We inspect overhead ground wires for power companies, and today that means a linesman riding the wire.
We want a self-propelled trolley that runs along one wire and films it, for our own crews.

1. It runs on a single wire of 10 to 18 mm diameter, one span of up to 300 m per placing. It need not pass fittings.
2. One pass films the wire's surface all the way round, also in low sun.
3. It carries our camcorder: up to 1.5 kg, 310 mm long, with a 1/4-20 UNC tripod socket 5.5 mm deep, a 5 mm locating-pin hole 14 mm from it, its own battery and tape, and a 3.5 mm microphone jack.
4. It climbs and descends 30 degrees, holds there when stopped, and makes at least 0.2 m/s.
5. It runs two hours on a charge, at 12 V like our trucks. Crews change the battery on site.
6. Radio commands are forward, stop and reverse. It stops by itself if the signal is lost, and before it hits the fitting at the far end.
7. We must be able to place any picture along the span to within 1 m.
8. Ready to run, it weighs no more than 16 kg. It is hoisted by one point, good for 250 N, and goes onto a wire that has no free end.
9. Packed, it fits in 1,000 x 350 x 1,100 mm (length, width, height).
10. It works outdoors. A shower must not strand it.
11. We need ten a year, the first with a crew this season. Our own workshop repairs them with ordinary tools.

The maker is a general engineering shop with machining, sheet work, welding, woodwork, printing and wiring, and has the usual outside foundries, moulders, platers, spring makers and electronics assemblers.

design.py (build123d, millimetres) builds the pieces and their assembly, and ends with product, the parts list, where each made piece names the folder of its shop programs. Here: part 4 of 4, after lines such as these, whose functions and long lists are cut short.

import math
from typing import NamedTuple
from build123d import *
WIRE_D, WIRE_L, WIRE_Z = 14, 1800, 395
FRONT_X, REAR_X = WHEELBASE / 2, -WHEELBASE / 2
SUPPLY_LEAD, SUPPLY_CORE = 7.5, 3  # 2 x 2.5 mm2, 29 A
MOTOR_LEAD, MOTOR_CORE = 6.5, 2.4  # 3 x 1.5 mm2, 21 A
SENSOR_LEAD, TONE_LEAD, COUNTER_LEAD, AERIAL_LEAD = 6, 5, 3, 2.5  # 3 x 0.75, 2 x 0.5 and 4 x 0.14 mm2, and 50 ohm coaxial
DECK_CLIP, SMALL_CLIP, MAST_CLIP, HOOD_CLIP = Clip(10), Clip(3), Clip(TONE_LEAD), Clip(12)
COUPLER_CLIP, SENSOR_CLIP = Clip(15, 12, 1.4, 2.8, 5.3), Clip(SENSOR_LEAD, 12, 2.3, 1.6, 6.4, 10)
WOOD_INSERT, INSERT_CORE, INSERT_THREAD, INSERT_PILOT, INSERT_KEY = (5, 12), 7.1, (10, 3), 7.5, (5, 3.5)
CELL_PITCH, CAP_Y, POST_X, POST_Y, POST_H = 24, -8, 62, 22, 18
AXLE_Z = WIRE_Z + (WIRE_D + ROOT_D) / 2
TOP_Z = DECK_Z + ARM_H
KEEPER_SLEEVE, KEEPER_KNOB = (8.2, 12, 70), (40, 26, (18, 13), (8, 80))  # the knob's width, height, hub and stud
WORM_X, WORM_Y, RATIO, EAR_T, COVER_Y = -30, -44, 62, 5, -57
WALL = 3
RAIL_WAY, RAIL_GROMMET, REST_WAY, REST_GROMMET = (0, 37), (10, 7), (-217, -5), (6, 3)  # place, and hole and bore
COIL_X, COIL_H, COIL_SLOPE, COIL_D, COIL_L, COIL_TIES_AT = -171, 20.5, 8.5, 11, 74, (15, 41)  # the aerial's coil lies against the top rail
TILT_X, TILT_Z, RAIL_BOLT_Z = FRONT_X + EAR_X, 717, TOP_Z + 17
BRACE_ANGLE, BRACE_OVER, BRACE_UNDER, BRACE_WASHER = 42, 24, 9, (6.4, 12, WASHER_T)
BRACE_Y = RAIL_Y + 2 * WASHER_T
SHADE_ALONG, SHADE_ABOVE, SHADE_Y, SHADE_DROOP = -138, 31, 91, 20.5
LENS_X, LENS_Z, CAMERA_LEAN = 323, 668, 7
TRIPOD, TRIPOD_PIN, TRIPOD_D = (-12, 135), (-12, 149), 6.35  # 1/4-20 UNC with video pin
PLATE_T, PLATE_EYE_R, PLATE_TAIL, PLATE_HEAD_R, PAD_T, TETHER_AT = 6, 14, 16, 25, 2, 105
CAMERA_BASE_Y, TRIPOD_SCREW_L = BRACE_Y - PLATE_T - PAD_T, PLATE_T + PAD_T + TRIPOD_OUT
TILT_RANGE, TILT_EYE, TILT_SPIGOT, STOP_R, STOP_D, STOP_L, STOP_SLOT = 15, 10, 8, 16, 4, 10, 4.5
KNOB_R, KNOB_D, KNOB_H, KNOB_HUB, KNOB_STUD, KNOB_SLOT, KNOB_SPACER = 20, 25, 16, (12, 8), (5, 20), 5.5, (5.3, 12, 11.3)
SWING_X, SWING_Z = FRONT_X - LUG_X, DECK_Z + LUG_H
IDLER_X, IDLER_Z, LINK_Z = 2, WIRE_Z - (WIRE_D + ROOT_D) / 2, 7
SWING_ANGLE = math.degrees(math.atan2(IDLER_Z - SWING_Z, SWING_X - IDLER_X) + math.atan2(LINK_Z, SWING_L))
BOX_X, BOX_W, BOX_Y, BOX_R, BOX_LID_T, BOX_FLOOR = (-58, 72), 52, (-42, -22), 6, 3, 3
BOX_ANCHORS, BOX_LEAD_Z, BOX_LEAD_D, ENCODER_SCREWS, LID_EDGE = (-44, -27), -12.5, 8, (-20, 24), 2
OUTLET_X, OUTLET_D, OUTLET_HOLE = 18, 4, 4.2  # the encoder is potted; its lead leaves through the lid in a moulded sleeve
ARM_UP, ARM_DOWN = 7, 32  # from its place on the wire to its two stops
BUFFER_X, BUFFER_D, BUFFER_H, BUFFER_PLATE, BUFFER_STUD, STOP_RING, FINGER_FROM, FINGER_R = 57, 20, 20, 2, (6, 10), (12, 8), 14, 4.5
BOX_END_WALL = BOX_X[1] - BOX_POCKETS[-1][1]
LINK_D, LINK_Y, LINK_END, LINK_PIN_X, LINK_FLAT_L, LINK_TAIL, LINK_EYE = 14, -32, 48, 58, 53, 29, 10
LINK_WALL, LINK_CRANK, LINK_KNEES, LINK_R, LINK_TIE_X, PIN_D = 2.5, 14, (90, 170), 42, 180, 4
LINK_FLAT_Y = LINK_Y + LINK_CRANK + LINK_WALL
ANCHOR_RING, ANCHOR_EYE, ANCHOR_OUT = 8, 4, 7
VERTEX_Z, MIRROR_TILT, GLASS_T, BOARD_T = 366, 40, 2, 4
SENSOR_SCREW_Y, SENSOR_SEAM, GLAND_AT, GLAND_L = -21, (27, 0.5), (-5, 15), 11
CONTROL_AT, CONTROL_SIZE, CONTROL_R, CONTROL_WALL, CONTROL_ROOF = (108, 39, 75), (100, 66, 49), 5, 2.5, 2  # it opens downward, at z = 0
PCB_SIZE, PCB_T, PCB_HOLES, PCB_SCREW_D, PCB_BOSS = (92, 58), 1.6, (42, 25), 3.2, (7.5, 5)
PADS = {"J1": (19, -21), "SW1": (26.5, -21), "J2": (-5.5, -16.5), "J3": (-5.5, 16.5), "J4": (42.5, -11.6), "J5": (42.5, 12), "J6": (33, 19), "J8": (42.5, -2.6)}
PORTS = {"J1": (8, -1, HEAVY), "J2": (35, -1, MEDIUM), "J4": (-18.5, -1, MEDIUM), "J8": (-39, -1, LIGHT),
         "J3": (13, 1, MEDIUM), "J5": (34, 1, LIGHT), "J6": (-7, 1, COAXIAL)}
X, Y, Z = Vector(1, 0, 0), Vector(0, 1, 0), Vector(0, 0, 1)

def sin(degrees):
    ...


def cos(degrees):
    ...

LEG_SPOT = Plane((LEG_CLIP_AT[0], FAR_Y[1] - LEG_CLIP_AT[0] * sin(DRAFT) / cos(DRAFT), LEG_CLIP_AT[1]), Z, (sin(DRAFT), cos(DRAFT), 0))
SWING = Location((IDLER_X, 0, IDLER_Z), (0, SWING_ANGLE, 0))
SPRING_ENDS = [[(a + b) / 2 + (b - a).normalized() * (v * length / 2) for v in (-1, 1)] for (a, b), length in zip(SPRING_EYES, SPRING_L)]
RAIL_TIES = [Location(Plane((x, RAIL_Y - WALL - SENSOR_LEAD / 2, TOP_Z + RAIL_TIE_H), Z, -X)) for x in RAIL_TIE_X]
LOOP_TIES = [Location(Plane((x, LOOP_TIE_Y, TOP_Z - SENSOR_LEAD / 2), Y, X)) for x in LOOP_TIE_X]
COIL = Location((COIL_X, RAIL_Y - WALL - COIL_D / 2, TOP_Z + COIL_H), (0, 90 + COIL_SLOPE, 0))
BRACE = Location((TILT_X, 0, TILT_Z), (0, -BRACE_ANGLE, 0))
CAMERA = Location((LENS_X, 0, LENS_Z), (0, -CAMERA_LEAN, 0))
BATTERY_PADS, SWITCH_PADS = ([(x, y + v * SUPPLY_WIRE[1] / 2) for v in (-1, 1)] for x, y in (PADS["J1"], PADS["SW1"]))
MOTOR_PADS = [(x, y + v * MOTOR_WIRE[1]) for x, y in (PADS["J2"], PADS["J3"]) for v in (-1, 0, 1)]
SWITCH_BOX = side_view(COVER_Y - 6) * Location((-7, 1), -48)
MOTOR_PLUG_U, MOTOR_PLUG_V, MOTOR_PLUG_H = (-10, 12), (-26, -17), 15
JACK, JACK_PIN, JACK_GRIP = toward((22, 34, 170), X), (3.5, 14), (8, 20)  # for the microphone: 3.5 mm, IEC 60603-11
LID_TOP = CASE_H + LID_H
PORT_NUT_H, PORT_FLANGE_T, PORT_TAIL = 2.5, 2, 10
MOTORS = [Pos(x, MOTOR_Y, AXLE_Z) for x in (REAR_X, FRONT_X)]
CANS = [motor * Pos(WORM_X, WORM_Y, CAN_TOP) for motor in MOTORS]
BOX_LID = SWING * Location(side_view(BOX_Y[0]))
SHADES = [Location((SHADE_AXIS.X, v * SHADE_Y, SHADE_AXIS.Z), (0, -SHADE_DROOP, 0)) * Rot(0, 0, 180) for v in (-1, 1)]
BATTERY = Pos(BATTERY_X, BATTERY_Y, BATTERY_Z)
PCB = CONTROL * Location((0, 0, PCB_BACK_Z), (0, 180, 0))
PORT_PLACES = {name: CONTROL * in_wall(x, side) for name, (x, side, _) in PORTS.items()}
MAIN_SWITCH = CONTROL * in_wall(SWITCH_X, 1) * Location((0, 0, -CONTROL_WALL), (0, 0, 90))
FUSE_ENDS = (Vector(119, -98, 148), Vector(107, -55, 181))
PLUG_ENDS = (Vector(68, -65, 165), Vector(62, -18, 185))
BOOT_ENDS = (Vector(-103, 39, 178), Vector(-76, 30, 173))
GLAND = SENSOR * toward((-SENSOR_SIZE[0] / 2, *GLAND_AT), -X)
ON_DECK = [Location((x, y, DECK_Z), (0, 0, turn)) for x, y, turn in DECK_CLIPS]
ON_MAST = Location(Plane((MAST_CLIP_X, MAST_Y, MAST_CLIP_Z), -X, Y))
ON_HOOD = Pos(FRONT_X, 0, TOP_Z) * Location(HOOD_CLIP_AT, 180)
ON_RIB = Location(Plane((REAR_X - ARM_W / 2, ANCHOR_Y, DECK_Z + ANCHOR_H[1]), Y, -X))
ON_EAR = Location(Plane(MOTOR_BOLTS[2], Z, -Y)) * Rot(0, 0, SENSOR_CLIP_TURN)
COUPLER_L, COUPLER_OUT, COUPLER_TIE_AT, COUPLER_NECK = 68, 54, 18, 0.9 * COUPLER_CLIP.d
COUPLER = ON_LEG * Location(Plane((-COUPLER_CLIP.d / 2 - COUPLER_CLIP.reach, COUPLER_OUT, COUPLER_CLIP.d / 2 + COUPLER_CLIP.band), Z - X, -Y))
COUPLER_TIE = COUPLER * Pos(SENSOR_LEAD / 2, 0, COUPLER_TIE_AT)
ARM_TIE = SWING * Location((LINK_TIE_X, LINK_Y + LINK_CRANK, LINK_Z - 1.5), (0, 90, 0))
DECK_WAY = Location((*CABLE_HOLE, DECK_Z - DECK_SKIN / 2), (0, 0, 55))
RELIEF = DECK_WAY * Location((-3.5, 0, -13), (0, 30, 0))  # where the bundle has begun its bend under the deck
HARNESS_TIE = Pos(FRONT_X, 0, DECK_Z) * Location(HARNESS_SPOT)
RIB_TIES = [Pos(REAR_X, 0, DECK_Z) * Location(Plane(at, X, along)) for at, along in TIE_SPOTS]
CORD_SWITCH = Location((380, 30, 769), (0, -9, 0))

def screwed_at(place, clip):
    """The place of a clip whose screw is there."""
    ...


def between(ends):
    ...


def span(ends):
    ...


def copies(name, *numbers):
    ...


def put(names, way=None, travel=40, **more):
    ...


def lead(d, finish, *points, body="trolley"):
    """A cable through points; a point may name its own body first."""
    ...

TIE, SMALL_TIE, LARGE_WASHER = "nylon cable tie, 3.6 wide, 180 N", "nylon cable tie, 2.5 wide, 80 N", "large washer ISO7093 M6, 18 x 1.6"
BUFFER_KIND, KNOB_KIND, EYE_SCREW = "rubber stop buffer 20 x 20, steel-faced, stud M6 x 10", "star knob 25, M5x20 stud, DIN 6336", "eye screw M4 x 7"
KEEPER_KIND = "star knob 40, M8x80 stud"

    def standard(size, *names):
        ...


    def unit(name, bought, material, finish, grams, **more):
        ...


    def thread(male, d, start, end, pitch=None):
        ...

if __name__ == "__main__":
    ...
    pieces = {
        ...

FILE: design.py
        **unit("Relief tie", TIE, "PA6", "black plastic", 0.4),
        **unit("Coupler tie", TIE, "PA6", "black plastic", 0.45),
        **unit("Arm tie", TIE, "PA6", "black plastic", 0.45),
        **unit("Buffer foot", BUFFER_KIND, "steel", "zinc steel", 6.9, threads=[thread(True, BUFFER_STUD[0], (0, 0, 0), (0, 0, -BUFFER_STUD[1]))]),
        **unit("Buffer rubber", BUFFER_KIND, "rubber CR", "black rubber", 6),
        **unit("Buffer face", BUFFER_KIND, "steel", "zinc steel", 4.6),
        **unit("Tilt knob", KNOB_KIND, "PA6-GF30", "black plastic", 4.5),
        **unit("Tilt knob stud", KNOB_KIND, "steel", "zinc steel", 5, threads=[thread(True, KNOB_STUD[0], (0, 0, 0), (0, 0, -KNOB_STUD[1]))]),
        **unit("Keeper knob", KEEPER_KIND, "PA6-GF30", "black plastic", 18),
        **unit("Keeper stud", KEEPER_KIND, "steel", "zinc steel", 38, threads=[thread(True, KEEPER_KNOB[3][0], (0, 0, 0), (0, 0, -KEEPER_KNOB[3][1]))]),
        **unit("Bearing circlip", "bore circlip DIN 472 30 x 1.2, groove 31.4 x 1.3", "spring steel", "blackened steel", 1.95),
        **unit("Deck insert", "flush screw-in nut for plywood, M5 inside, self-cutting thread 10 x 3 outside, 12 long", "zinc alloy", "zinc", 1.2,
               threads=[thread(False, WOOD_INSERT[0], (0, 0, -WOOD_INSERT[1]), (0, 0, -INSERT_KEY[1])), thread(True, INSERT_THREAD[0], (0, 0, 0), (0, 0, 1 - WOOD_INSERT[1]), -INSERT_THREAD[1])]),
        **unit("Rod plug", "ribbed end plug for tube 12 x 1.5", "rubber", "black rubber", 0.6),
        **unit("Near mirror", "float glass mirror 120 x 90 x 2, edges ground", "glass", "chrome", 54),
        **unit("Far mirror", "float glass mirror 195 x 80 x 2, edges ground", "glass", "chrome", 78),
        **unit("Lifting eye", "eye bolt JIS B1168 M10, 150 kg", "steel", "#4a3020 paint", 62, threads=[thread(True, 10, (0, 0, 0), (0, 0, -18))]),
        **unit("Spring anchor", EYE_SCREW, "stainless steel A2", "stainless steel", 2, threads=[thread(True, 4, (0, 0, 0), (0, 0, -7))]),
        **unit("Tether eye", EYE_SCREW, "stainless steel A2", "stainless steel", 2, threads=[thread(True, 4, (0, 0, 0), (0, 0, -7))]),
        **unit("Tripod screw", "knurled camera screw 1/4-20 UNC x 12.5", "stainless steel A2", "stainless steel", 25, threads=[thread(True, TRIPOD_D, (0, 0, -4), (0, 0, -TRIPOD_SCREW_L), 1.27)]),
        **unit("Wheel key", "parallel key DIN6885 A 4 x 4 x 20, steel C45", "steel", "steel", 2.4),
        **unit("Foot washer", LARGE_WASHER, "stainless steel A2", "stainless steel", 2.8),
        **unit("Pivot washer", LARGE_WASHER, "stainless steel A2", "stainless steel", 2.8),
        **unit("Shade end washer", LARGE_WASHER, "stainless steel A2", "stainless steel", 2.8),
        **unit("Disc spring", "disc spring DIN 2093 B, 20 x 10.2 x 0.8, 1.35 high when free, stainless", "stainless spring steel", "stainless steel", 1.46),
        "Friction washer": {"bought": "NYLON M10"},
        **unit("Arm pin", "slotted roll pin 4 x 20, stainless", "stainless spring steel", "stainless steel", 1.2),
        **{f"{place} bearing {part}": {"bought": f"BEARING {size}"} for place, size in (("Near", 6903), ("Far", 6901), ("Axle", 608)) for part in ("inner", "outer")},
        "Housing insert": {"bought": "INSERT M3x4"},
        **standard("TAPPING 3.5x9.5", "Wedge screw"),
        **standard("TAPPING 3.5x13", "Deck clip screw"),
        **standard("TAPPING 3.5x16", "Housing screw"),
        **standard("ISO7045 M3x5", "Board screw", "Encoder screw"),
        **standard("ISO7045 M3x6", "Control lid screw"),
        **standard("ISO7045 M3x8", "Lid screw", "Sensor screw"),
        **standard("ISO7045 M3x10", "Hoop screw"),
        **standard("ISO7045 M4x6", "Bracket screw"),
        **standard("ISO7045 M4x10", "Hanger clip screw"),
        **standard("ISO7045 M4x12", "Mast clip screw"),
        **standard("ISO10642 M4x12", "Shelf screw"),
        **standard("ISO10642 M5x16", "Mirror arm screw"),
        **standard("ISO4017 M5x10", "Coupler clip bolt"),
        **standard("ISO4017 M5x12", "Tray bar bolt", "Block bolt"),
        **standard("ISO4017 M5x16", "Rest bolt", "Gusset bolt", "Cradle bolt"),
        **standard("ISO4017 M5x20", "Mirror arm bolt"),
        **standard("ISO4017 M5x25", "Shade bar bolt"),
        **standard("ISO4017 M5x45", "Battery clamp bolt"),
        **standard("ISO4017 M6x12", "Rail bolt"),
        **standard("ISO4017 M6x16", "Motor bolt", "Mast bolt"),
        **standard("ISO4017 M6x20", "Stay bolt", "Brace bolt"),
        **standard("ISO4017 M6x25", "Tilt bolt"),
        **standard("ISO4017 M6x45", "Pivot bolt"),
        **standard("ISO4017 M6x50", "Foot bolt"),
        **standard("ISO10511 M4", "Shelf nut", "Mast clip nut"),
        **standard("ISO7040 M5", "Rest nut", "Gusset nut", "Mirror arm nut"),
        **standard("ISO7040 M6", "Foot nut", "Frame nut", "Pivot nut", "Shade nut"),
        **standard("ISO7040 M8", "Shaft nut"),
        **standard("ISO7040 M10", "Eye nut"),
        **standard("ISO7089 M6", "Brace washer"),
        **standard("ISO7089 M8", "Axle washer"),
        **standard("ISO2338 4x10", "Stop pin", "Seat dowel"),
        **standard("ISO2338 5x12", "Video pin"),
        **standard("ISO2338 5x16", "Foot dowel"),
    }

    def each(n, *names):
        return [f"{name}-{n}" for name in names]

    def pair(n, name):
        return copies(name, 2 * n - 1, 2 * n)

    def gearmotor(n):
        single = each(n, "Gear housing", "Gear cover", "Gear gasket", "Park switch", "Motor terminal plate", "Motor connector", "Worm wheel", "Motor shaft", "Motor key", "Output bush", "Output seal",
                      "Motor can", "Armature")
        return single + pair(n, "Field magnet") + pair(n, "Motor brush") + pair(n, "Armature bush")

    def drive_steps(n):
        return [{"group": f"shaft {n}", "steps": [put(f"Wheel shaft-{n}"), put(each(n, "Near bearing inner", "Near bearing outer"), Y, 120),
                                                  put(f"Bearing spacer-{n}", Y, 110), put(f"Wheel key-{n}", X, 10)]},
                {"group": f"wheel {n}", "steps": [put(f"Drive spool-{n}"), put(f"Drive tread-{n}", Y, 70)]},
                put(f"@wheel {n}", X * (2 * n - 3), 90), put(f"@shaft {n}", -Y, 130), put(f"Bearing circlip-{n}", -Y, 20), put(f"Wheel spacer-{n}", Y),
                put(each(n, "Far bearing inner", "Far bearing outer"), Y, 28), put(f"Shaft collar-{n}", Y, 22), put(f"Shaft nut-{n}", Y, 20)]

    def shade_steps(n, out):
        up = Vector(-sin(SHADE_DROOP), 0, cos(SHADE_DROOP))
        # the sewn cloth is slid onto the rod, the hoop is threaded through its three hems, and the legs then go into the rod
        return [{"group": f"shade {n}", "steps": [put(f"Shade rod-{n}"), put(f"Shade cloth-{n}", along=f"Shade rod-{n}"), put(f"Shade hoop-{n}", along=f"Shade cloth-{n}"),
                                                  put(pair(n, "Hoop screw"), -up, 12), put(f"Rod plug-{n}", Y.cross(-up), 10)]},
                put(f"Shade pin-{n}", out, 15), put(pair(n, "Friction washer")[0], out, 30),
                put(f"@shade {n}", out, 30, turn={"at": list(SHADES[n - 1].position), "axis": list(Y), "angle": 45}),
                *(put(name, out, 25) for name in (pair(n, "Friction washer")[1], pair(n, "Shade washer")[0], *pair(2 * n - 1, "Disc spring"), *pair(2 * n, "Disc spring"),
                                                  pair(n, "Shade washer")[1], *each(n, "Shade end washer", "Shade nut")))]

    camcorder = each(1, *(f"Camcorder {part}" for part in ("body", "hood", "lens", "door", "battery pack", "finder", "eyecup")))
    battery = each(1, "Battery case", "Battery lid", "Battery rope", "Battery grip") + copies("Vent cap", *range(1, 7)) + copies("Battery post", 1, 2)
    buffer, knob = each(1, "Buffer foot", "Buffer rubber", "Buffer face"), each(1, "Tilt knob", "Tilt knob stud")
    rail_ties = copies("Cable tie", 1, 2, 3, 4) + pair(1, "Coil tie")
    ports = {-1: ["Battery {}-1", "Motor {}-1", "Signal {}-1", "Tone {}-1"], 1: ["Motor {}-2", "Counter {}-1", "Aerial {}-1"]}

    def at_ports(part, way, travel):
        return [put([name.format(part) for name in names], Y * (side * way), travel) for side, names in ports.items()]

    down_arm, off_box = Vector(cos(SWING_ANGLE), 0, -sin(SWING_ANGLE)), Vector(sin(SWING_ANGLE), 0, cos(SWING_ANGLE))
    off_brace = Vector(-sin(BRACE_ANGLE), 0, cos(BRACE_ANGLE))
    slopes = [Vector(0, -v * sin(MIRROR_TILT), cos(MIRROR_TILT)) for v in (-1, 1)]
    order = [
        put("Deck-1"), put("Deck grommet-1", -Z, 35), put(copies("Deck insert", 1, 2, 3, 4), -Z, 15), put(copies("Deck insert", 5, 6), Z, 15),
        put(copies("Deck clip", 1, 2) + ["Counter lead clip-1"], Z, 15), put(copies("Deck clip screw", 1, 2, 3), Z, 15),
        {"group": "cradle", "steps": [put("Battery band-1"), put(copies("Cradle cleat", 1, 3), -X, 10), put(copies("Cradle cleat", 2, 4), X, 10),
                                      put("Battery strap-1", -Z), put("Battery stirrup-1", -X, 20)]},
        put("@cradle", -Z, 50), put(copies("Cradle bolt", 1, 2, 3, 4), -Z, 20),
        {"group": "rear hanger", "steps": [put("Hanger-1"), put(pair(1, "Foot dowel"), -Z, 12)]},
        {"group": "front hanger", "steps": [put("Hanger-2"), put(pair(2, "Foot dowel"), -Z, 12), put(pair(1, "Seat dowel"), Y, 12), put(["Pivot sleeve-1", "Stop ring-1"], -Y, 12)]},
        put("@rear hanger", Z), put("@front hanger", Z), put(copies("Foot bolt", 1, 2, 5, 6), path=[[0, 0, 52], [0, -100, 0]]),
        put(copies("Foot bolt", 3, 4, 7, 8), path=[[0, 0, 52], [0, 100, 0]]),
        put(copies("Foot washer", *range(1, 9)), -Z, 20), put(copies("Foot nut", *range(1, 9)), -Z, 20),
        # a battery is changed off the wire, with the measuring arm on its upper stop: each toe is slackened by a turn and swung aside, so that nothing comes loose near the posts
        put(battery, Z, 160), put(pair(1, "Clamp spacer"), Z, 30),
        *({"group": f"clamp {n}", "steps": [put(f"Battery clamp-{n}"), put(f"Clamp pad-{n}", -Z, 10)]} for n in (1, 2)),
        put("@clamp 1", Z, 30), put("@clamp 2", Z, 30), put(pair(1, "Battery clamp bolt"), Z, 50), *drive_steps(1), *drive_steps(2),
        {"group": "measuring wheel", "steps": [put("Measuring spool-1"), put("Measuring tread-1", Y, 50)]},
        {"group": "measuring unit", "steps": [
            put("Counter box-1"), put("Box grommet-1", down_arm, 16), put("Swing arm-1", down_arm, 30), put("Arm pin-1", -Y, 25),
            put(each(2, "Axle bearing inner", "Axle bearing outer"), -Y, 25), put("Axle spacer-1", -Y, 20), put(each(1, "Axle bearing inner", "Axle bearing outer"), -Y, 15),
            put("Measuring axle-1", -Y, 85), put("Axle spacer-2", Y, 65), put("@measuring wheel", Y, 60), put("Axle washer-1", Y, 20), put("Shaft nut-3", Y, 20),
            put("Encoder magnet-1", -Y, 10),
            {"group": "counter lid", "steps": [put("Counter lid-1"), put("Encoder-1", -Y, 15), put(copies("Encoder screw", 1, 2), -Y, 15)]},
            put("@counter lid", -Y, 15), put(copies("Lid screw", 1, 2, 3, 4), -Y, 15), put(copies("Spring anchor", 1, 2), off_box, 12), put(buffer, off_box, 12)]},
        put("@measuring unit", -Y, 80), put("Pivot washer-1", -Y, 10), put("Pivot bolt-1", -Y, 50), put("Pivot nut-1", Y, 15),
        put(copies("Spring anchor", 3, 4), -X, 12), put(["Upper spring-1", "Lower spring-1"], -Y, 40),
        {"group": "mirror unit", "steps": [
            put("Mirror arm-1"), put("Mirror shelf-1", Y, 20), put(copies("Mirror arm screw", 1, 2) + copies("Shelf screw", 1, 2), -Y, 20),
            put(copies("Mirror arm nut", 3, 4) + copies("Shelf nut", 1, 2), Y, 15), put(copies("Mirror wedge", 1, 2), Z, 15), put(copies("Wedge screw", 1, 2, 3, 4), -Z, 11),
            put("Near board-1", slopes[0], 6), put("Far board-1", Z, 80), put("Near mirror-1", Z, 80), put("Far mirror-1", Z, 80),
            {"group": "sensor", "steps": [put("Sensor bracket-1"), put(each(1, "End sensor", "End sensor nose", "End sensor gland"), Z, 15), put(copies("Sensor screw", 1, 2), -Z, 12)]},
            put("@sensor", -Y, 40), put(copies("Bracket screw", 1, 2), -Y, 10)]},
        put("@mirror unit", path=[[0, 6, 0], [140, 0, 0]]), put(copies("Mirror arm bolt", 1, 2), -Y, 25), put(copies("Mirror arm nut", 1, 2), Y, 15),
        put(gearmotor(1), -Y, 30), put(gearmotor(2), -Y, 30), put("Sensor lead clip-1", -Y, 10), put(copies("Motor bolt", 1, 2, 3), -Y, 20),
        put("Aerial lead clip-1", -X, 10), put("Hanger clip screw-1", -X, 12), put("Hood clip-1", Z, 10), put("Hanger clip screw-2", Z, 12),
        {"group": "coupler", "steps": [put("Coupler clip-1"), put("Sensor coupler-1", LEG_SPOT.y_dir, 25)]},
        put("@coupler", LEG_SPOT.z_dir, 20), put("Coupler clip bolt-1", LEG_SPOT.z_dir, 12),
        put(["Top rail-1", "Tray rail-1"], Z, 20), put(copies("Rail bolt", *range(1, 7)), Z, 20),
        put("Tray bar-1", -Z, 10), put(copies("Tray bar bolt", 1, 2), Z, 20), put("Rear rest-1", -X, 40), put(copies("Rest bolt", 1, 2), Z, 20), put(copies("Rest nut", 1, 2), -Z, 12),
        put(["Rail grommet-1", "Rest grommet-1"], -Z, 8),
        {"group": "brace", "steps": [put("Brace-1"), put("Tilt sleeve-1", -Y, 10)]},
        put("Brace bolt-1", -Y, 22), put("Brace washer-1", Y, 20), put("Brace washer-2", Y, 20), put("@brace", Y, 20), put("Frame nut-2", Y, 15), put("Lifting eye-1", Z, 25), put("Eye nut-1", -Z, 18),
        {"group": "camera plate", "steps": [put("Camera plate-1"), put(["Video pin-1", "Tether eye-1"], -Y, 12), put("Stop pin-1", Y, 12), put("Camera pad-1", -Y, 10)]},
        put("@camera plate", -Y, 15), {"group": "knob", "steps": [put(knob), put("Knob spacer-1", -Y, 22)]}, put("@knob", Y, 25),
        put("Mast-1", Z, 40), put("Mast bolt-1", -Y, 18), put("Frame nut-1", Y, 15),
        put("Mast clip-1", Y, 15), put("Mast clip screw-1", -Y, 15), put("Mast clip nut-1", Y, 12),
        put("Gusset-1", X, 10), put("Front rest-1", X, 10), put(copies("Gusset bolt", 1, 2, 3), X, 20), put(copies("Gusset nut", 1, 2, 3), -X, 12),
        put("Stay-1", -Y, 25), put(["Stay bolt-1", "Tilt bolt-1"], -Y, 28), put("Brace washer-3", Y, 15), put("Frame nut-3", Y, 15),
        put("Shade block-1", Y, 25), put(copies("Block bolt", 1, 2), -off_brace, 15), put("Shade bar-1", off_brace, 25), put("Shade bar bolt-1", off_brace, 30),
        *shade_steps(1, -Y), *shade_steps(2, Y),
        {"group": "board", "steps": [put("Control board-1"), put("Radio receiver-1", -Z, 10)]},
        {"group": "controller", "steps": [put("Control housing-1"), put(copies("Housing insert", *range(1, 9)), -Z, 10), put("@board", -Z, 50), put(copies("Board screw", 1, 2, 3, 4), -Z, 45),
                                          put("Main switch-1", path=[[0, -29, 0], [0, 0, -30]]), put("Main switch nut-1", Y, 30), *at_ports("socket", -1, 16), *at_ports("socket nut", 1, 12)]},
        {"group": "control lid", "steps": [put("Control lid-1"), put("Control seal-1", Z, 10)]},
        put("@controller", -Z, 30), put(copies("Housing screw", 1, 2, 3, 4), -Z, 20), put("@control lid", -Z, 15), put(copies("Control lid screw", 1, 2, 3, 4), -Z, 10),
        # the leads are drawn through their grommets and clips first, and get their plugs after
        *at_ports("plug", 1, 12), put("Relief tie-1", in_place="tied"),
        put(camcorder, -Y, 30), put("Tripod screw-1", Y, 15), put("Microphone plug-1", Plane(CAMERA * JACK).z_dir, 16),
        put("Lead boot-1", Z, 20), put("Fuse holder-1", Z, 20), put(each(1, "Charging plug", "Charging plug cap"), Z, 20), put("Aerial coil-1", Z, 20), put("Cord switch-1", X, 20),
        put(rail_ties + copies("Rib tie", 1, 2, 3) + ["Harness tie-1", "Coupler tie-1", "Arm tie-1"], in_place="tied"),
        # a span has no free end: the trolley is hooked on by its open far side, front wheel first, 18 degrees nose down and turned 20, with the measuring arm pushed down
        put("Overhead wire-1", X, WIRE_L),
        # the keepers are screwed in under the wire once both wheels stand on it
        *({"group": f"keeper {n}", "steps": [put(each(n, "Keeper knob", "Keeper stud")), put(f"Keeper sleeve-{n}", -Y, 85)]} for n in (1, 2)),
        put("@keeper 1", Y, 90), put("@keeper 2", Y, 90),
    ]

    def named(steps):
        return [name for step in steps for name in (named(step["steps"]) if "group" in step else step["put"]) if name[0] != "@"]

    def drive_wheel(n):
        return each(n, "Drive spool", "Drive tread", "Wheel shaft", "Wheel key", "Near bearing inner", "Far bearing inner", "Shaft collar", "Shaft nut", "Wheel spacer", "Bearing spacer",
                    "Worm wheel", "Motor shaft", "Motor key")

    def shade(n):
        return each(n, "Shade rod", "Rod plug", "Shade hoop", "Shade cloth") + pair(n, "Hoop screw")

    moving = {
        "rear wheel": drive_wheel(1), "front wheel": drive_wheel(2), "rear rotor": ["Armature-1"], "front rotor": ["Armature-2"],
        "swing arm": each(1, "Counter box", "Box grommet", "Counter lid", "Encoder", "Swing arm", "Arm pin", "Arm tie") + buffer + copies("Lid screw", 1, 2, 3, 4)
        + [name for part in ("Encoder screw", "Axle bearing outer", "Spring anchor") for name in pair(1, part)],
        "measuring wheel": each(1, "Measuring axle", "Encoder magnet", "Measuring spool", "Measuring tread", "Axle washer") + ["Shaft nut-3"]
        + pair(1, "Axle bearing inner") + pair(1, "Axle spacer"),
        "near shade": shade(1), "far shade": shade(2),
        "camera": camcorder + knob + each(1, "Camera plate", "Camera pad", "Video pin", "Stop pin", "Tether eye", "Knob spacer", "Tripod screw", "Microphone plug", "Cord switch"),
    }
    elsewhere = {"Overhead wire-1", *(name for names in moving.values() for name in names)}
    SHADE_SWING, TRAVEL, AIM = 203, 350, -8

    def hinge(name, on, at, axis=Y, **more):
        return {"name": name, "type": "hinge", "on": on, "moves": name, "at": list(at), "axis": list(axis), **more}

    def on(body, place, *points):
        return [(body, tuple((place * Pos(*point)).position)) for point in points]

    def fixed(place, point, way, body="trolley"):
        """Where something holds a lead, and the way that it runs there, both in the coordinates of that place."""
        spot = (place * Pos(*point)).position
        return (body, tuple(spot), (place * Pos(Vector(point) + way)).position - spot)

    def along(place, z, way=Z):
        return fixed(place, (0, 0, z), way)

    def clipped(place, clip, way, across=0):
        return [fixed(screwed_at(place, clip), (across, v * way.Y * clip.wide / 2, clip.d / 2 + clip.band), way) for v in (-1, 1)]

    def through_deck(x, y):
        return [fixed(place, (x, y, 0), Z) for place in (RELIEF, DECK_WAY)]

    def tied(across, out):
        # the leads come over the lug, and so slant into the lowest tie
        return [fixed(place, (across, inward - out, 0), Z + Y * (inward / 2)) for place, inward in zip(RIB_TIES, (1.2, 0, 0))]

    def harnessed(across, out):
        return fixed(HARNESS_TIE, (across, -out, 0), -Z)

    def plugged(name):
        return along(PORT_PLACES[name], PORTS[name][2].plug_l)

    def at_motor(motor):
        return fixed(motor * Location(SWITCH_BOX), (MOTOR_PLUG_U[1], sum(MOTOR_PLUG_V) / 2, MOTOR_PLUG_H / 2), -X)

    def pad(x, y):
        return fixed(PCB, (x, y, PCB_T), Z)

    def pigtail(d, finish, at, name, pin, *bends):
        """From a pad of the board to a pin of a socket."""
        return lead(d, finish, pad(*at), *bends, fixed(PORT_PLACES[name], (*pin, -CONTROL_WALL - PORT_TAIL), Z))

    posts = [(BATTERY * Pos(u * POST_X, POST_Y - 7, LID_TOP + POST_H)).position for u in (-1, 1)]
    GREY, BLACK, RED, GREEN = "#8a8a8c rubber", "black rubber", "#c8201c rubber", "#3c8a3c rubber"

    # 12 V rail, from the battery through the 20 A fuse, J1 and the main switch SW1, clamped by an 18 V suppressor: 5 A at the motors' rating, 16.3 A at most; 2.5 mm2 all the way.
    # Front motor: J2. Rear motor: J3. Each has 1.5 mm2 cores, and its own 35 A transistor and shunt, which ramp it up and down and hold it to 8 A (8 N m).
    # Each has its own two 16 A relays for the direction, switched only at no current, and a suppressor. Transistor or relay stops it alone, if the other sticks.
    # On "stop", on loss of signal or without power the relays drop and short the motor.
    # Blocked, either way: the wheels slip from 2.6 A wet and 4.5 A dry, long before a motor stalls. So both motors are shut off when the measuring wheel gives
    # under a quarter of the pulses that are due (244 a second at full speed) for 0.5 s, and also when one takes over 3 A for 2 s; a climb of 30 degrees takes 2.4 A.
    # Only the opposite command frees them. A dead encoder stops the trolley in the same way.
    # The frame carries no current: the third core of the motor leads drains it to minus through 1 M.
    # End sensor: J4, behind the board's 0.5 A fuse, on a lead of its own with one sealed coupler. It conducts while the way is clear, so a broken lead stops the forward run.
    # 5 V rail, 60 mA, on the board: receiver (aerial: J6), microcontroller, encoder (J5, one unbroken lead).
    # The camcorder runs on its own pack. J8 feeds its microphone jack, through the cord switch, with the distance as dialling tones every 0.5 m, so that the tape holds the place.
    # The board reads the battery: at 11.8 V under load the trolley turns back to its start, and it does not set off under 12.2 V.
    # Every run back, by radio or by itself, ends at the count that was stored at the start; over its last 2% (2 m at least) it creeps at 0.05 m/s, held to 2.9 A.
    cables = [
        lead(3.5, RED, posts[1], (4, 24, 176), (-16, -8, 174), (-18, -46, 173), (8, -92, 163), (40, -116, 142), (85, -132, 130), (116, -124, 132), FUSE_ENDS[0] + X * 2),
        lead(3.5, BLACK, posts[0], BOOT_ENDS[0]),
        lead(3.5, BLACK, BOOT_ENDS[1], (-49, 32, 172), (-26, 18, 174), (-22, -11, 172), (-23, -51, 171), (0, -95, 160), (37, -123, 137), (82, -140, 126), (113, -128, 125), FUSE_ENDS[0] - X * 2),
        lead(3, GREY, posts[1] + X * 3, (12, 20, 176), (-4, -14, 173), (-8, -54, 172), (15, -94, 160), (44, -114, 149), (64, -96, 152), PLUG_ENDS[0] - X * 1.5),
        lead(3, GREY, posts[0] + X * 3, (-83, 39, 169), (-40, 39, 169), (-14, 22, 173), (-14, -9, 170), (-14, -52, 169), (9, -98, 158), (43, -116, 146), (69, -97, 152), PLUG_ENDS[0] + X * 1.5),
        lead(SUPPLY_LEAD, GREY, plugged("J1"), (108, -76, 94), (89, -85, 99), (69, -77, 102), (60, -58, 102), (65, -38, 102), (76, -27, 101), (108, -17, 104), *through_deck(0, 4.1),
             (125, -11, 148), (143, -30, 172), (163, -46, 205), (166, -52, 255), harnessed(11.6, 19.6), (169, -62, 323), (181, -83, 328), (188, -101, 312), (183, -103, 286),
             (144, -63, 241), (117, -42, 214), (107, -44, 196), along(between(FUSE_ENDS), span(FUSE_ENDS), -Z)),
        lead(MOTOR_LEAD, GREY, plugged("J2"), (139, -74, 95), (120, -84, 101), (100, -74, 104), (95, -51, 103), (107, -30, 101), (121, -17, 106), *through_deck(4.3, -1.6),
             (133, -11, 148), (157, -29, 171), (178, -41, 204), (177, -50, 255), harnessed(3.9, 20), (176, -59, 326), (185, -80, 350), (188, -106, 372), (179, -122, 393), at_motor(MOTORS[1])),
        lead(SENSOR_LEAD, "#38383c rubber", plugged("J4"), (89, -70, 99), (102, -81, 109), (120, -80, 111), (133, -66, 106), (130, -38, 101), (125, -23, 108), *through_deck(-1.7, -4.5),
             (132, -18, 147), (152, -37, 169), (168, -39, 200), (166, -41, 255), harnessed(12.3, 12.7), (161, -57, 338), (150, -62, 363), (140, -61, 410), (143, -64, 445), (164, -71, 471),
             (189, -71, 488), (204, -60, 509), (205, -34, 517), *clipped(ON_HOOD, HOOD_CLIP, -Y, -2.6), (199, 13, 519), (180, 34, 521),
             along(RAIL_TIES[1], 0), (110, 41, 517), along(RAIL_TIES[0], 0), (52, 43, 519), (20, 40, 532), (6, 38, 526), along(Pos(*RAIL_WAY, TOP_Z), WALL / 2, -Z),
             (-6, 40, 487), (-38, 52, 456), (-83, 62, 436), fixed(COUPLER_TIE, (COUPLER_NECK / 2, 0, 0), Z), (-146, 71, 440), (-173, 99, 433), (-195, 100, 435), (-208, 84, 442), (-201, 65, 449),
             along(COUPLER, COUPLER_L, -Z)),
        lead(SENSOR_LEAD, "#e0602c rubber", along(GLAND, GLAND_L), (235, -33, 398), (221, -50, 389), (210, -63, 381), *clipped(ON_EAR, SENSOR_CLIP, Y),
             (170, -67, 366), (136, -69, 379), (100, -68, 394), (46, -70, 416),
             (4, -62, 462), (-7, -34, 492), (-9, -9, 501), (0, 11, 505), along(LOOP_TIES[0], 0), along(LOOP_TIES[1], 0), (68, 22, 501), (76, 37, 490), (68, 52, 481), (44, 62, 476), (-40, 58, 469),
             along(COUPLER, 0)),
        lead(TONE_LEAD, "#4a4a4e rubber", plugged("J8"), (72, -50, 93), (81, -56, 102), (93, -53, 109), (106, -42, 110), (116, -23, 112), *through_deck(-5.3, 0.2),
             (126, -19, 147), (144, -41, 165), (168, -50, 195), (173, -44, 255), harnessed(5.5, 13.5), (167, -52, 335), (157, -59, 366), (147, -59, 408), (149, -60, 445), (165, -66, 477),
             (189, -72, 499), (199, -60, 514), (198, -34, 518), *clipped(ON_HOOD, HOOD_CLIP, -Y, 3), (191, 15, 522), (172, 31, 540), (169, 46, 563), (189, 51, 593),
             *clipped(ON_MAST, MAST_CLIP, Y), (197, 58, 661), (200, 76, 691), (222, 80, 724),
             *on("camera", Pos(), (270, 63, 722), (310, 52, 698), (350, 44, 702), (380, 34, 736)), fixed(CORD_SWITCH, (0, 0, 0), Z, "camera")),
        lead(4, GREY, fixed(CORD_SWITCH, (0, 0, 56), Z, "camera"), *on("camera", CAMERA, (60, 32, 164)), fixed(CAMERA * JACK, (0, 0, JACK_GRIP[1]), -Z, "camera")),
        lead(MOTOR_LEAD, GREY, plugged("J3"), (119, 139, 96), (113, 145, 115), (103, 131, 136), (83, 106, 142), *clipped(ON_DECK[0], DECK_CLIP, -Y, 1.6),
             (7, 99, 140), (-116, 102, 139), (-138, 92, 139), (-148, 75, 140), *clipped(ON_DECK[1], DECK_CLIP, -Y, -1.4), (-145, 10, 142), (-143, -9, 151), (-150, -20, 164), (-157, -20, 177),
             *tied(6.7, 20), (-163, -59, 353), (-166, -89, 365), (-171, -111, 376), (-182, -124, 393), at_motor(MOTORS[0])),
        lead(AERIAL_LEAD, GREY, plugged("J6"), (101, 110, 94), (98, 118, 111), (86, 113, 132), (70, 105, 140), *clipped(ON_DECK[0], DECK_CLIP, -Y, -3.2),
             (7, 104, 137), (-119, 107, 137), (-143, 94, 144), (-145, 77, 144),
             *clipped(ON_DECK[1], DECK_CLIP, -Y, 3.4), (-140, 26, 143), (-143, -16, 147), (-161, -22, 175), *tied(2.1, 21.5), (-174, -56, 350), (-196, -60, 367), (-208, -55, 392), (-208, -48, 440),
             *clipped(ON_RIB, SMALL_CLIP, -Y), (-208, -42, 499), (-210, -28, 499), (-215, -12, 497), along(Pos(*REST_WAY, TOP_Z), -WALL / 2),
             (-215, 1, 521), (-202, 24, 530), (-185, 38, 531), along(COIL, 0)),
        lead(1.5, "#4a3028 rubber", along(COIL, COIL_L), (-80, 34, 519), (-56, 14, 524), (-32, -2, 532), (-10, -4, 530), (4, -2, 512), (-14, -2, 489), (-38, -2, 500), (-38, 0, 520), (-26, 10, 530)),
        lead(COUNTER_LEAD, BLACK, plugged("J5"), (144, 130, 94), (149, 136, 113), (154, 122, 132), *clipped(ON_DECK[2], SMALL_CLIP, -Y), (152, 72, 140), (139, 33, 159), (133, 8, 177),
             *on("swing arm", SWING, (200, -12, -6)), fixed(ARM_TIE, (LINK_D / 2, 0, 0), -Z, "swing arm"), *on("swing arm", SWING, (145, -22, -4), (100, -31, -11)),
             *(fixed(SWING, (x, LINK_Y, BOX_LEAD_Z), -X, "swing arm") for x in (BOX_X[1] + 2, BOX_X[1] - BOX_END_WALL - 2)), *on("swing arm", SWING, (39, -28, -10), (23, -30, -3)),
             fixed(BOX_LID, (OUTLET_X, 0, 0), Z, "swing arm")),
        lead(4, BLACK, *on("camera", CAMERA, (-43, 0, 206), (-67, 0, 189), (-98, -1, 150), (-79, -3, 131), (-36, 0, 134))),
        lead(5, BLACK, *on("camera", CAMERA, (-36, 4, 126), (-77, 2, 130), (-98, 0, 105), (-77, 2, 80), (-36, 4, 80))),
        # the camcorder's tether, from its strap lug to the eye on the plate
        lead(2, BLACK, *on("camera", CAMERA, (-36, 32, 156), (-48, 34, 148)), *on("camera", BRACE, *((TETHER_AT, BRACE_Y - PLATE_T - ANCHOR_OUT, z) for z in (8, 0)))),
        # inside the controller
        lead(SUPPLY_CORE, RED, pad(*SWITCH_PADS[0]), (80, 16, 105), (75, 22, 95), (70, 31, 90), fixed(MAIN_SWITCH, (0, 9.5, -28), Z)),
        lead(SUPPLY_CORE, RED, pad(*SWITCH_PADS[1]), (81, 23, 106), (79, 30, 94), fixed(MAIN_SWITCH, (0, 0, -28), Z)),
        pigtail(SUPPLY_CORE, RED, BATTERY_PADS[0], "J1", (-3, 0), (88, 18, 104), (89, 29, 93), (99, 35, 88), (109, 31, 87)),
        pigtail(SUPPLY_CORE, BLACK, BATTERY_PADS[1], "J1", (3, 0), (89, 25, 105), (94, 37, 92), (106, 39, 87), (116, 31, 87)),
        pigtail(MOTOR_CORE, RED, MOTOR_PADS[2], "J2", (2.7, 0), (113, 32, 104), (120, 38, 94), (135, 38, 89), (144, 29, 88)),
        pigtail(MOTOR_CORE, BLACK, MOTOR_PADS[1], "J2", (0, 0), (113, 26, 103), (118, 33, 94), (132, 35, 89), (141, 28, 88)),
        pigtail(MOTOR_CORE, GREEN, MOTOR_PADS[0], "J2", (-2.7, 0), (113, 20, 105), (118, 28, 95), (129, 32, 90), (138, 27, 88)),
        pigtail(MOTOR_CORE, RED, MOTOR_PADS[3], "J3", (2.7, 0), (114, 44, 101), (117, 44, 94), (122, 49, 89)),
        pigtail(MOTOR_CORE, BLACK, MOTOR_PADS[4], "J3", (0, 0), (113, 54, 110), (110, 42, 98), (113, 41, 91), (118, 46, 86)),
        pigtail(MOTOR_CORE, GREEN, MOTOR_PADS[5], "J3", (-2.7, 0), (112, 60, 109), (101, 49, 100), (104, 44, 92), (112, 47, 86)),
        pigtail(2.5, GREY, PADS["J4"], "J4", (0, 0), (67, 30, 106), (77, 36, 96), (84, 33, 91), (88, 27, 89)),
        pigtail(2, GREY, PADS["J8"], "J8", (0, 0), (66, 35, 103), (68, 30, 93)),
        pigtail(2.5, GREY, PADS["J5"], "J5", (0, 0), (70, 49, 102), (85, 42, 89), (106, 36, 82), (131, 39, 84), (140, 49, 87)),
        pigtail(2, GREY, PADS["J6"], "J6", (0, 0), (78, 55, 105), (90, 46, 96), (98, 49, 90)),
    ]

    product = {
        "name": "Overhead wire inspection trolley",
        "yearly": 10,
        "pieces": pieces,
        "bodies": {"wire": ["Overhead wire-1"], "trolley": [name for name in named(order) if name not in elsewhere], **moving},
        # screws that end in a tapped hole go in with medium thread locker, except those turned by hand: keepers, tilt knob and tripod screw; no join names this
        "joins": [*([f"Drive tread-{n}", f"Drive spool-{n}", "overmould"] for n in (1, 2)), ["Measuring tread-1", "Measuring spool-1", "overmould"],
                  *([f"Bearing circlip-{n}", f"Hanger-{n}", "snap"] for n in (1, 2)), ["Arm tie-1", "Swing arm-1", "tie"], *([tie_, "Hanger-1", "tie"] for tie_ in copies("Rib tie", 1, 2, 3)),
                  ["Harness tie-1", "Hanger-2", "tie"], *([tie_, "Top rail-1", "tie"] for tie_ in rail_ties), *([tie_, "Aerial coil-1", "tie"] for tie_ in pair(1, "Coil tie")),
                  ["Sensor coupler-1", "Coupler clip-1", "clamp"], ["Coupler tie-1", "Sensor coupler-1", "tie"],
                  *([dowel, f"Hanger-{n}", "press"] for n in (1, 2) for dowel in pair(n, "Foot dowel")),
                  *([name, "Hanger-2", "press"] for name in (*pair(1, "Seat dowel"), "Pivot sleeve-1", "Stop ring-1")),
                  ["Tilt sleeve-1", "Brace-1", "press"], ["Microphone plug-1", "Camcorder body-1", "press"],
                  # TIG, fillets of 3
                  *([name, "Battery band-1", "weld"] for name in (*copies("Cradle cleat", 1, 2, 3, 4), "Battery strap-1", "Battery stirrup-1")), ["Battery stirrup-1", "Battery strap-1", "weld"],
                  *([f"Rod plug-{n}", f"Shade rod-{n}", "press"] for n in (1, 2)), ["Deck grommet-1", "Deck-1", "snap"],
                  ["Box grommet-1", "Counter box-1", "snap"], ["Rail grommet-1", "Top rail-1", "snap"], ["Rest grommet-1", "Rear rest-1", "snap"],
                  ["Arm pin-1", "Counter box-1", "press"], ["Stop pin-1", "Camera plate-1", "press"], ["Video pin-1", "Camera plate-1", "press"], ["Encoder magnet-1", "Measuring axle-1", "glue"],
                  *([name, "Control housing-1", "press"] for name in copies("Housing insert", *range(1, 9))), ["Control seal-1", "Control lid-1", "glue"],
                  *([f"Clamp pad-{n}", f"Battery clamp-{n}", "glue"] for n in (1, 2)), ["Radio receiver-1", "Control board-1", "solder"],
                  ["Near board-1", "Mirror wedge-1", "glue"], ["Far board-1", "Mirror wedge-2", "glue"], ["Near mirror-1", "Near board-1", "glue"], ["Far mirror-1", "Far board-1", "glue"]],
        "joints": [
            {"name": "travel", "type": "slide", "on": "wire", "moves": "trolley", "at": [0, 0, WIRE_Z], "axis": [1, 0, 0], "range": [-TRAVEL, TRAVEL], "lifts_off": True},
            hinge("rear wheel", "trolley", (REAR_X, 0, AXLE_Z)),
            hinge("front wheel", "trolley", (FRONT_X, 0, AXLE_Z)),
            hinge("rear rotor", "trolley", CANS[0].position, Z),
            hinge("front rotor", "trolley", CANS[1].position, Z),
            # 0 is its place on the wire; off the wire its springs lift it to the buffer
            hinge("swing arm", "trolley", (SWING_X, LINK_FLAT_Y - LINK_WALL, SWING_Z), -Y, range=[-ARM_UP, ARM_DOWN]),
            hinge("measuring wheel", "swing arm", (IDLER_X, 0, IDLER_Z)),
            *(hinge(name, "trolley", place.position, range=[0, SHADE_SWING], holds_by=[f"Friction washer-{2 * n}", f"Shade rod-{n}"])
              for n, name, place in zip((1, 2), ("near shade", "far shade"), SHADES)),
            hinge("camera", "trolley", (TILT_X, BRACE_Y - PLATE_T / 2, TILT_Z), range=[-TILT_RANGE, TILT_RANGE], holds_by=["Camera plate-1", "Brace-1"]),
        ],
        "stops": [{"joint": name, "at": at, "between": [f"Shade {part}-{n}", rest]} for n, name in ((1, "near shade"), (2, "far shade"))
                  for at, part, rest in ((0, "cloth", "Rear rest-1"), (SHADE_SWING, "rod", "Front rest-1"))]
        + [{"joint": "camera", "at": v * TILT_RANGE, "between": ["Stop pin-1", "Brace-1"]} for v in (-1, 1)]
        + [{"joint": "swing arm", "at": -ARM_UP, "between": ["Buffer face-1", "Mirror arm-1"]}, {"joint": "swing arm", "at": ARM_DOWN, "between": ["Swing arm-1", "Stop ring-1"]}],
        "couples": [
            {"follows": "travel", "drive": "rear wheel", "between": ["Overhead wire-1", "Drive tread-1"], "friction": True},
            {"follows": "front wheel", "drive": "travel", "between": ["Drive tread-2", "Overhead wire-1"], "friction": True},
            {"follows": "measuring wheel", "drive": "travel", "between": ["Measuring tread-1", "Overhead wire-1"], "friction": True},
            *({"follows": f"{end} rotor", "drive": f"{end} wheel", "ratio": RATIO, "between": [f"Armature-{n}", f"Worm wheel-{n}"], "unit": True} for n, end in ((1, "rear"), (2, "front"))),
        ],
        "drives": [{"joint": f"{end} wheel", "by": [f"Motor can-{n}", f"Armature-{n}"], "rated": 2, "peak": 8, "speed": 408} for n, end in ((1, "rear"), (2, "front"))],
        "tools": [{"on": "Camera plate-1", "at": [LENS_X, 0, LENS_Z], "payload_kg": 1.5}],
        "springs": [{"copy": name, "from": ["swing arm", list(low)], "to": ["trolley", list(high)]} for name, (low, high) in zip(("Upper spring-1", "Lower spring-1"), SPRING_ENDS)],
        "cables": cables,
        "order": order,
        "show": [{"move": {"near shade": SHADE_SWING, "far shade": SHADE_SWING, "camera": AIM}, "seconds": 1.5},
                 {"move": {"rear wheel": -600}, "seconds": 2, "steady": True}, {"move": {"rear wheel": 0}, "seconds": 2, "steady": True},
                 {"move": {"swing arm": 25, "near shade": 0, "far shade": 0, "camera": 0}, "seconds": 1.5}],
        "stands": False,
        "mounted": ["Overhead wire-1"],
        # 62 W is both motors at their rating and the controls; a steady climb of 25 degrees takes 4.1 A, which the battery gives for 2 h with about a sixth left
        "spec": {"grams": 17250, "volts": 12, "watts": 62, "run_hours": 2,
                 "loads": [{"on": "Lifting eye-1", "newtons": 250, "way": [0, 0, 1]}]},
    }
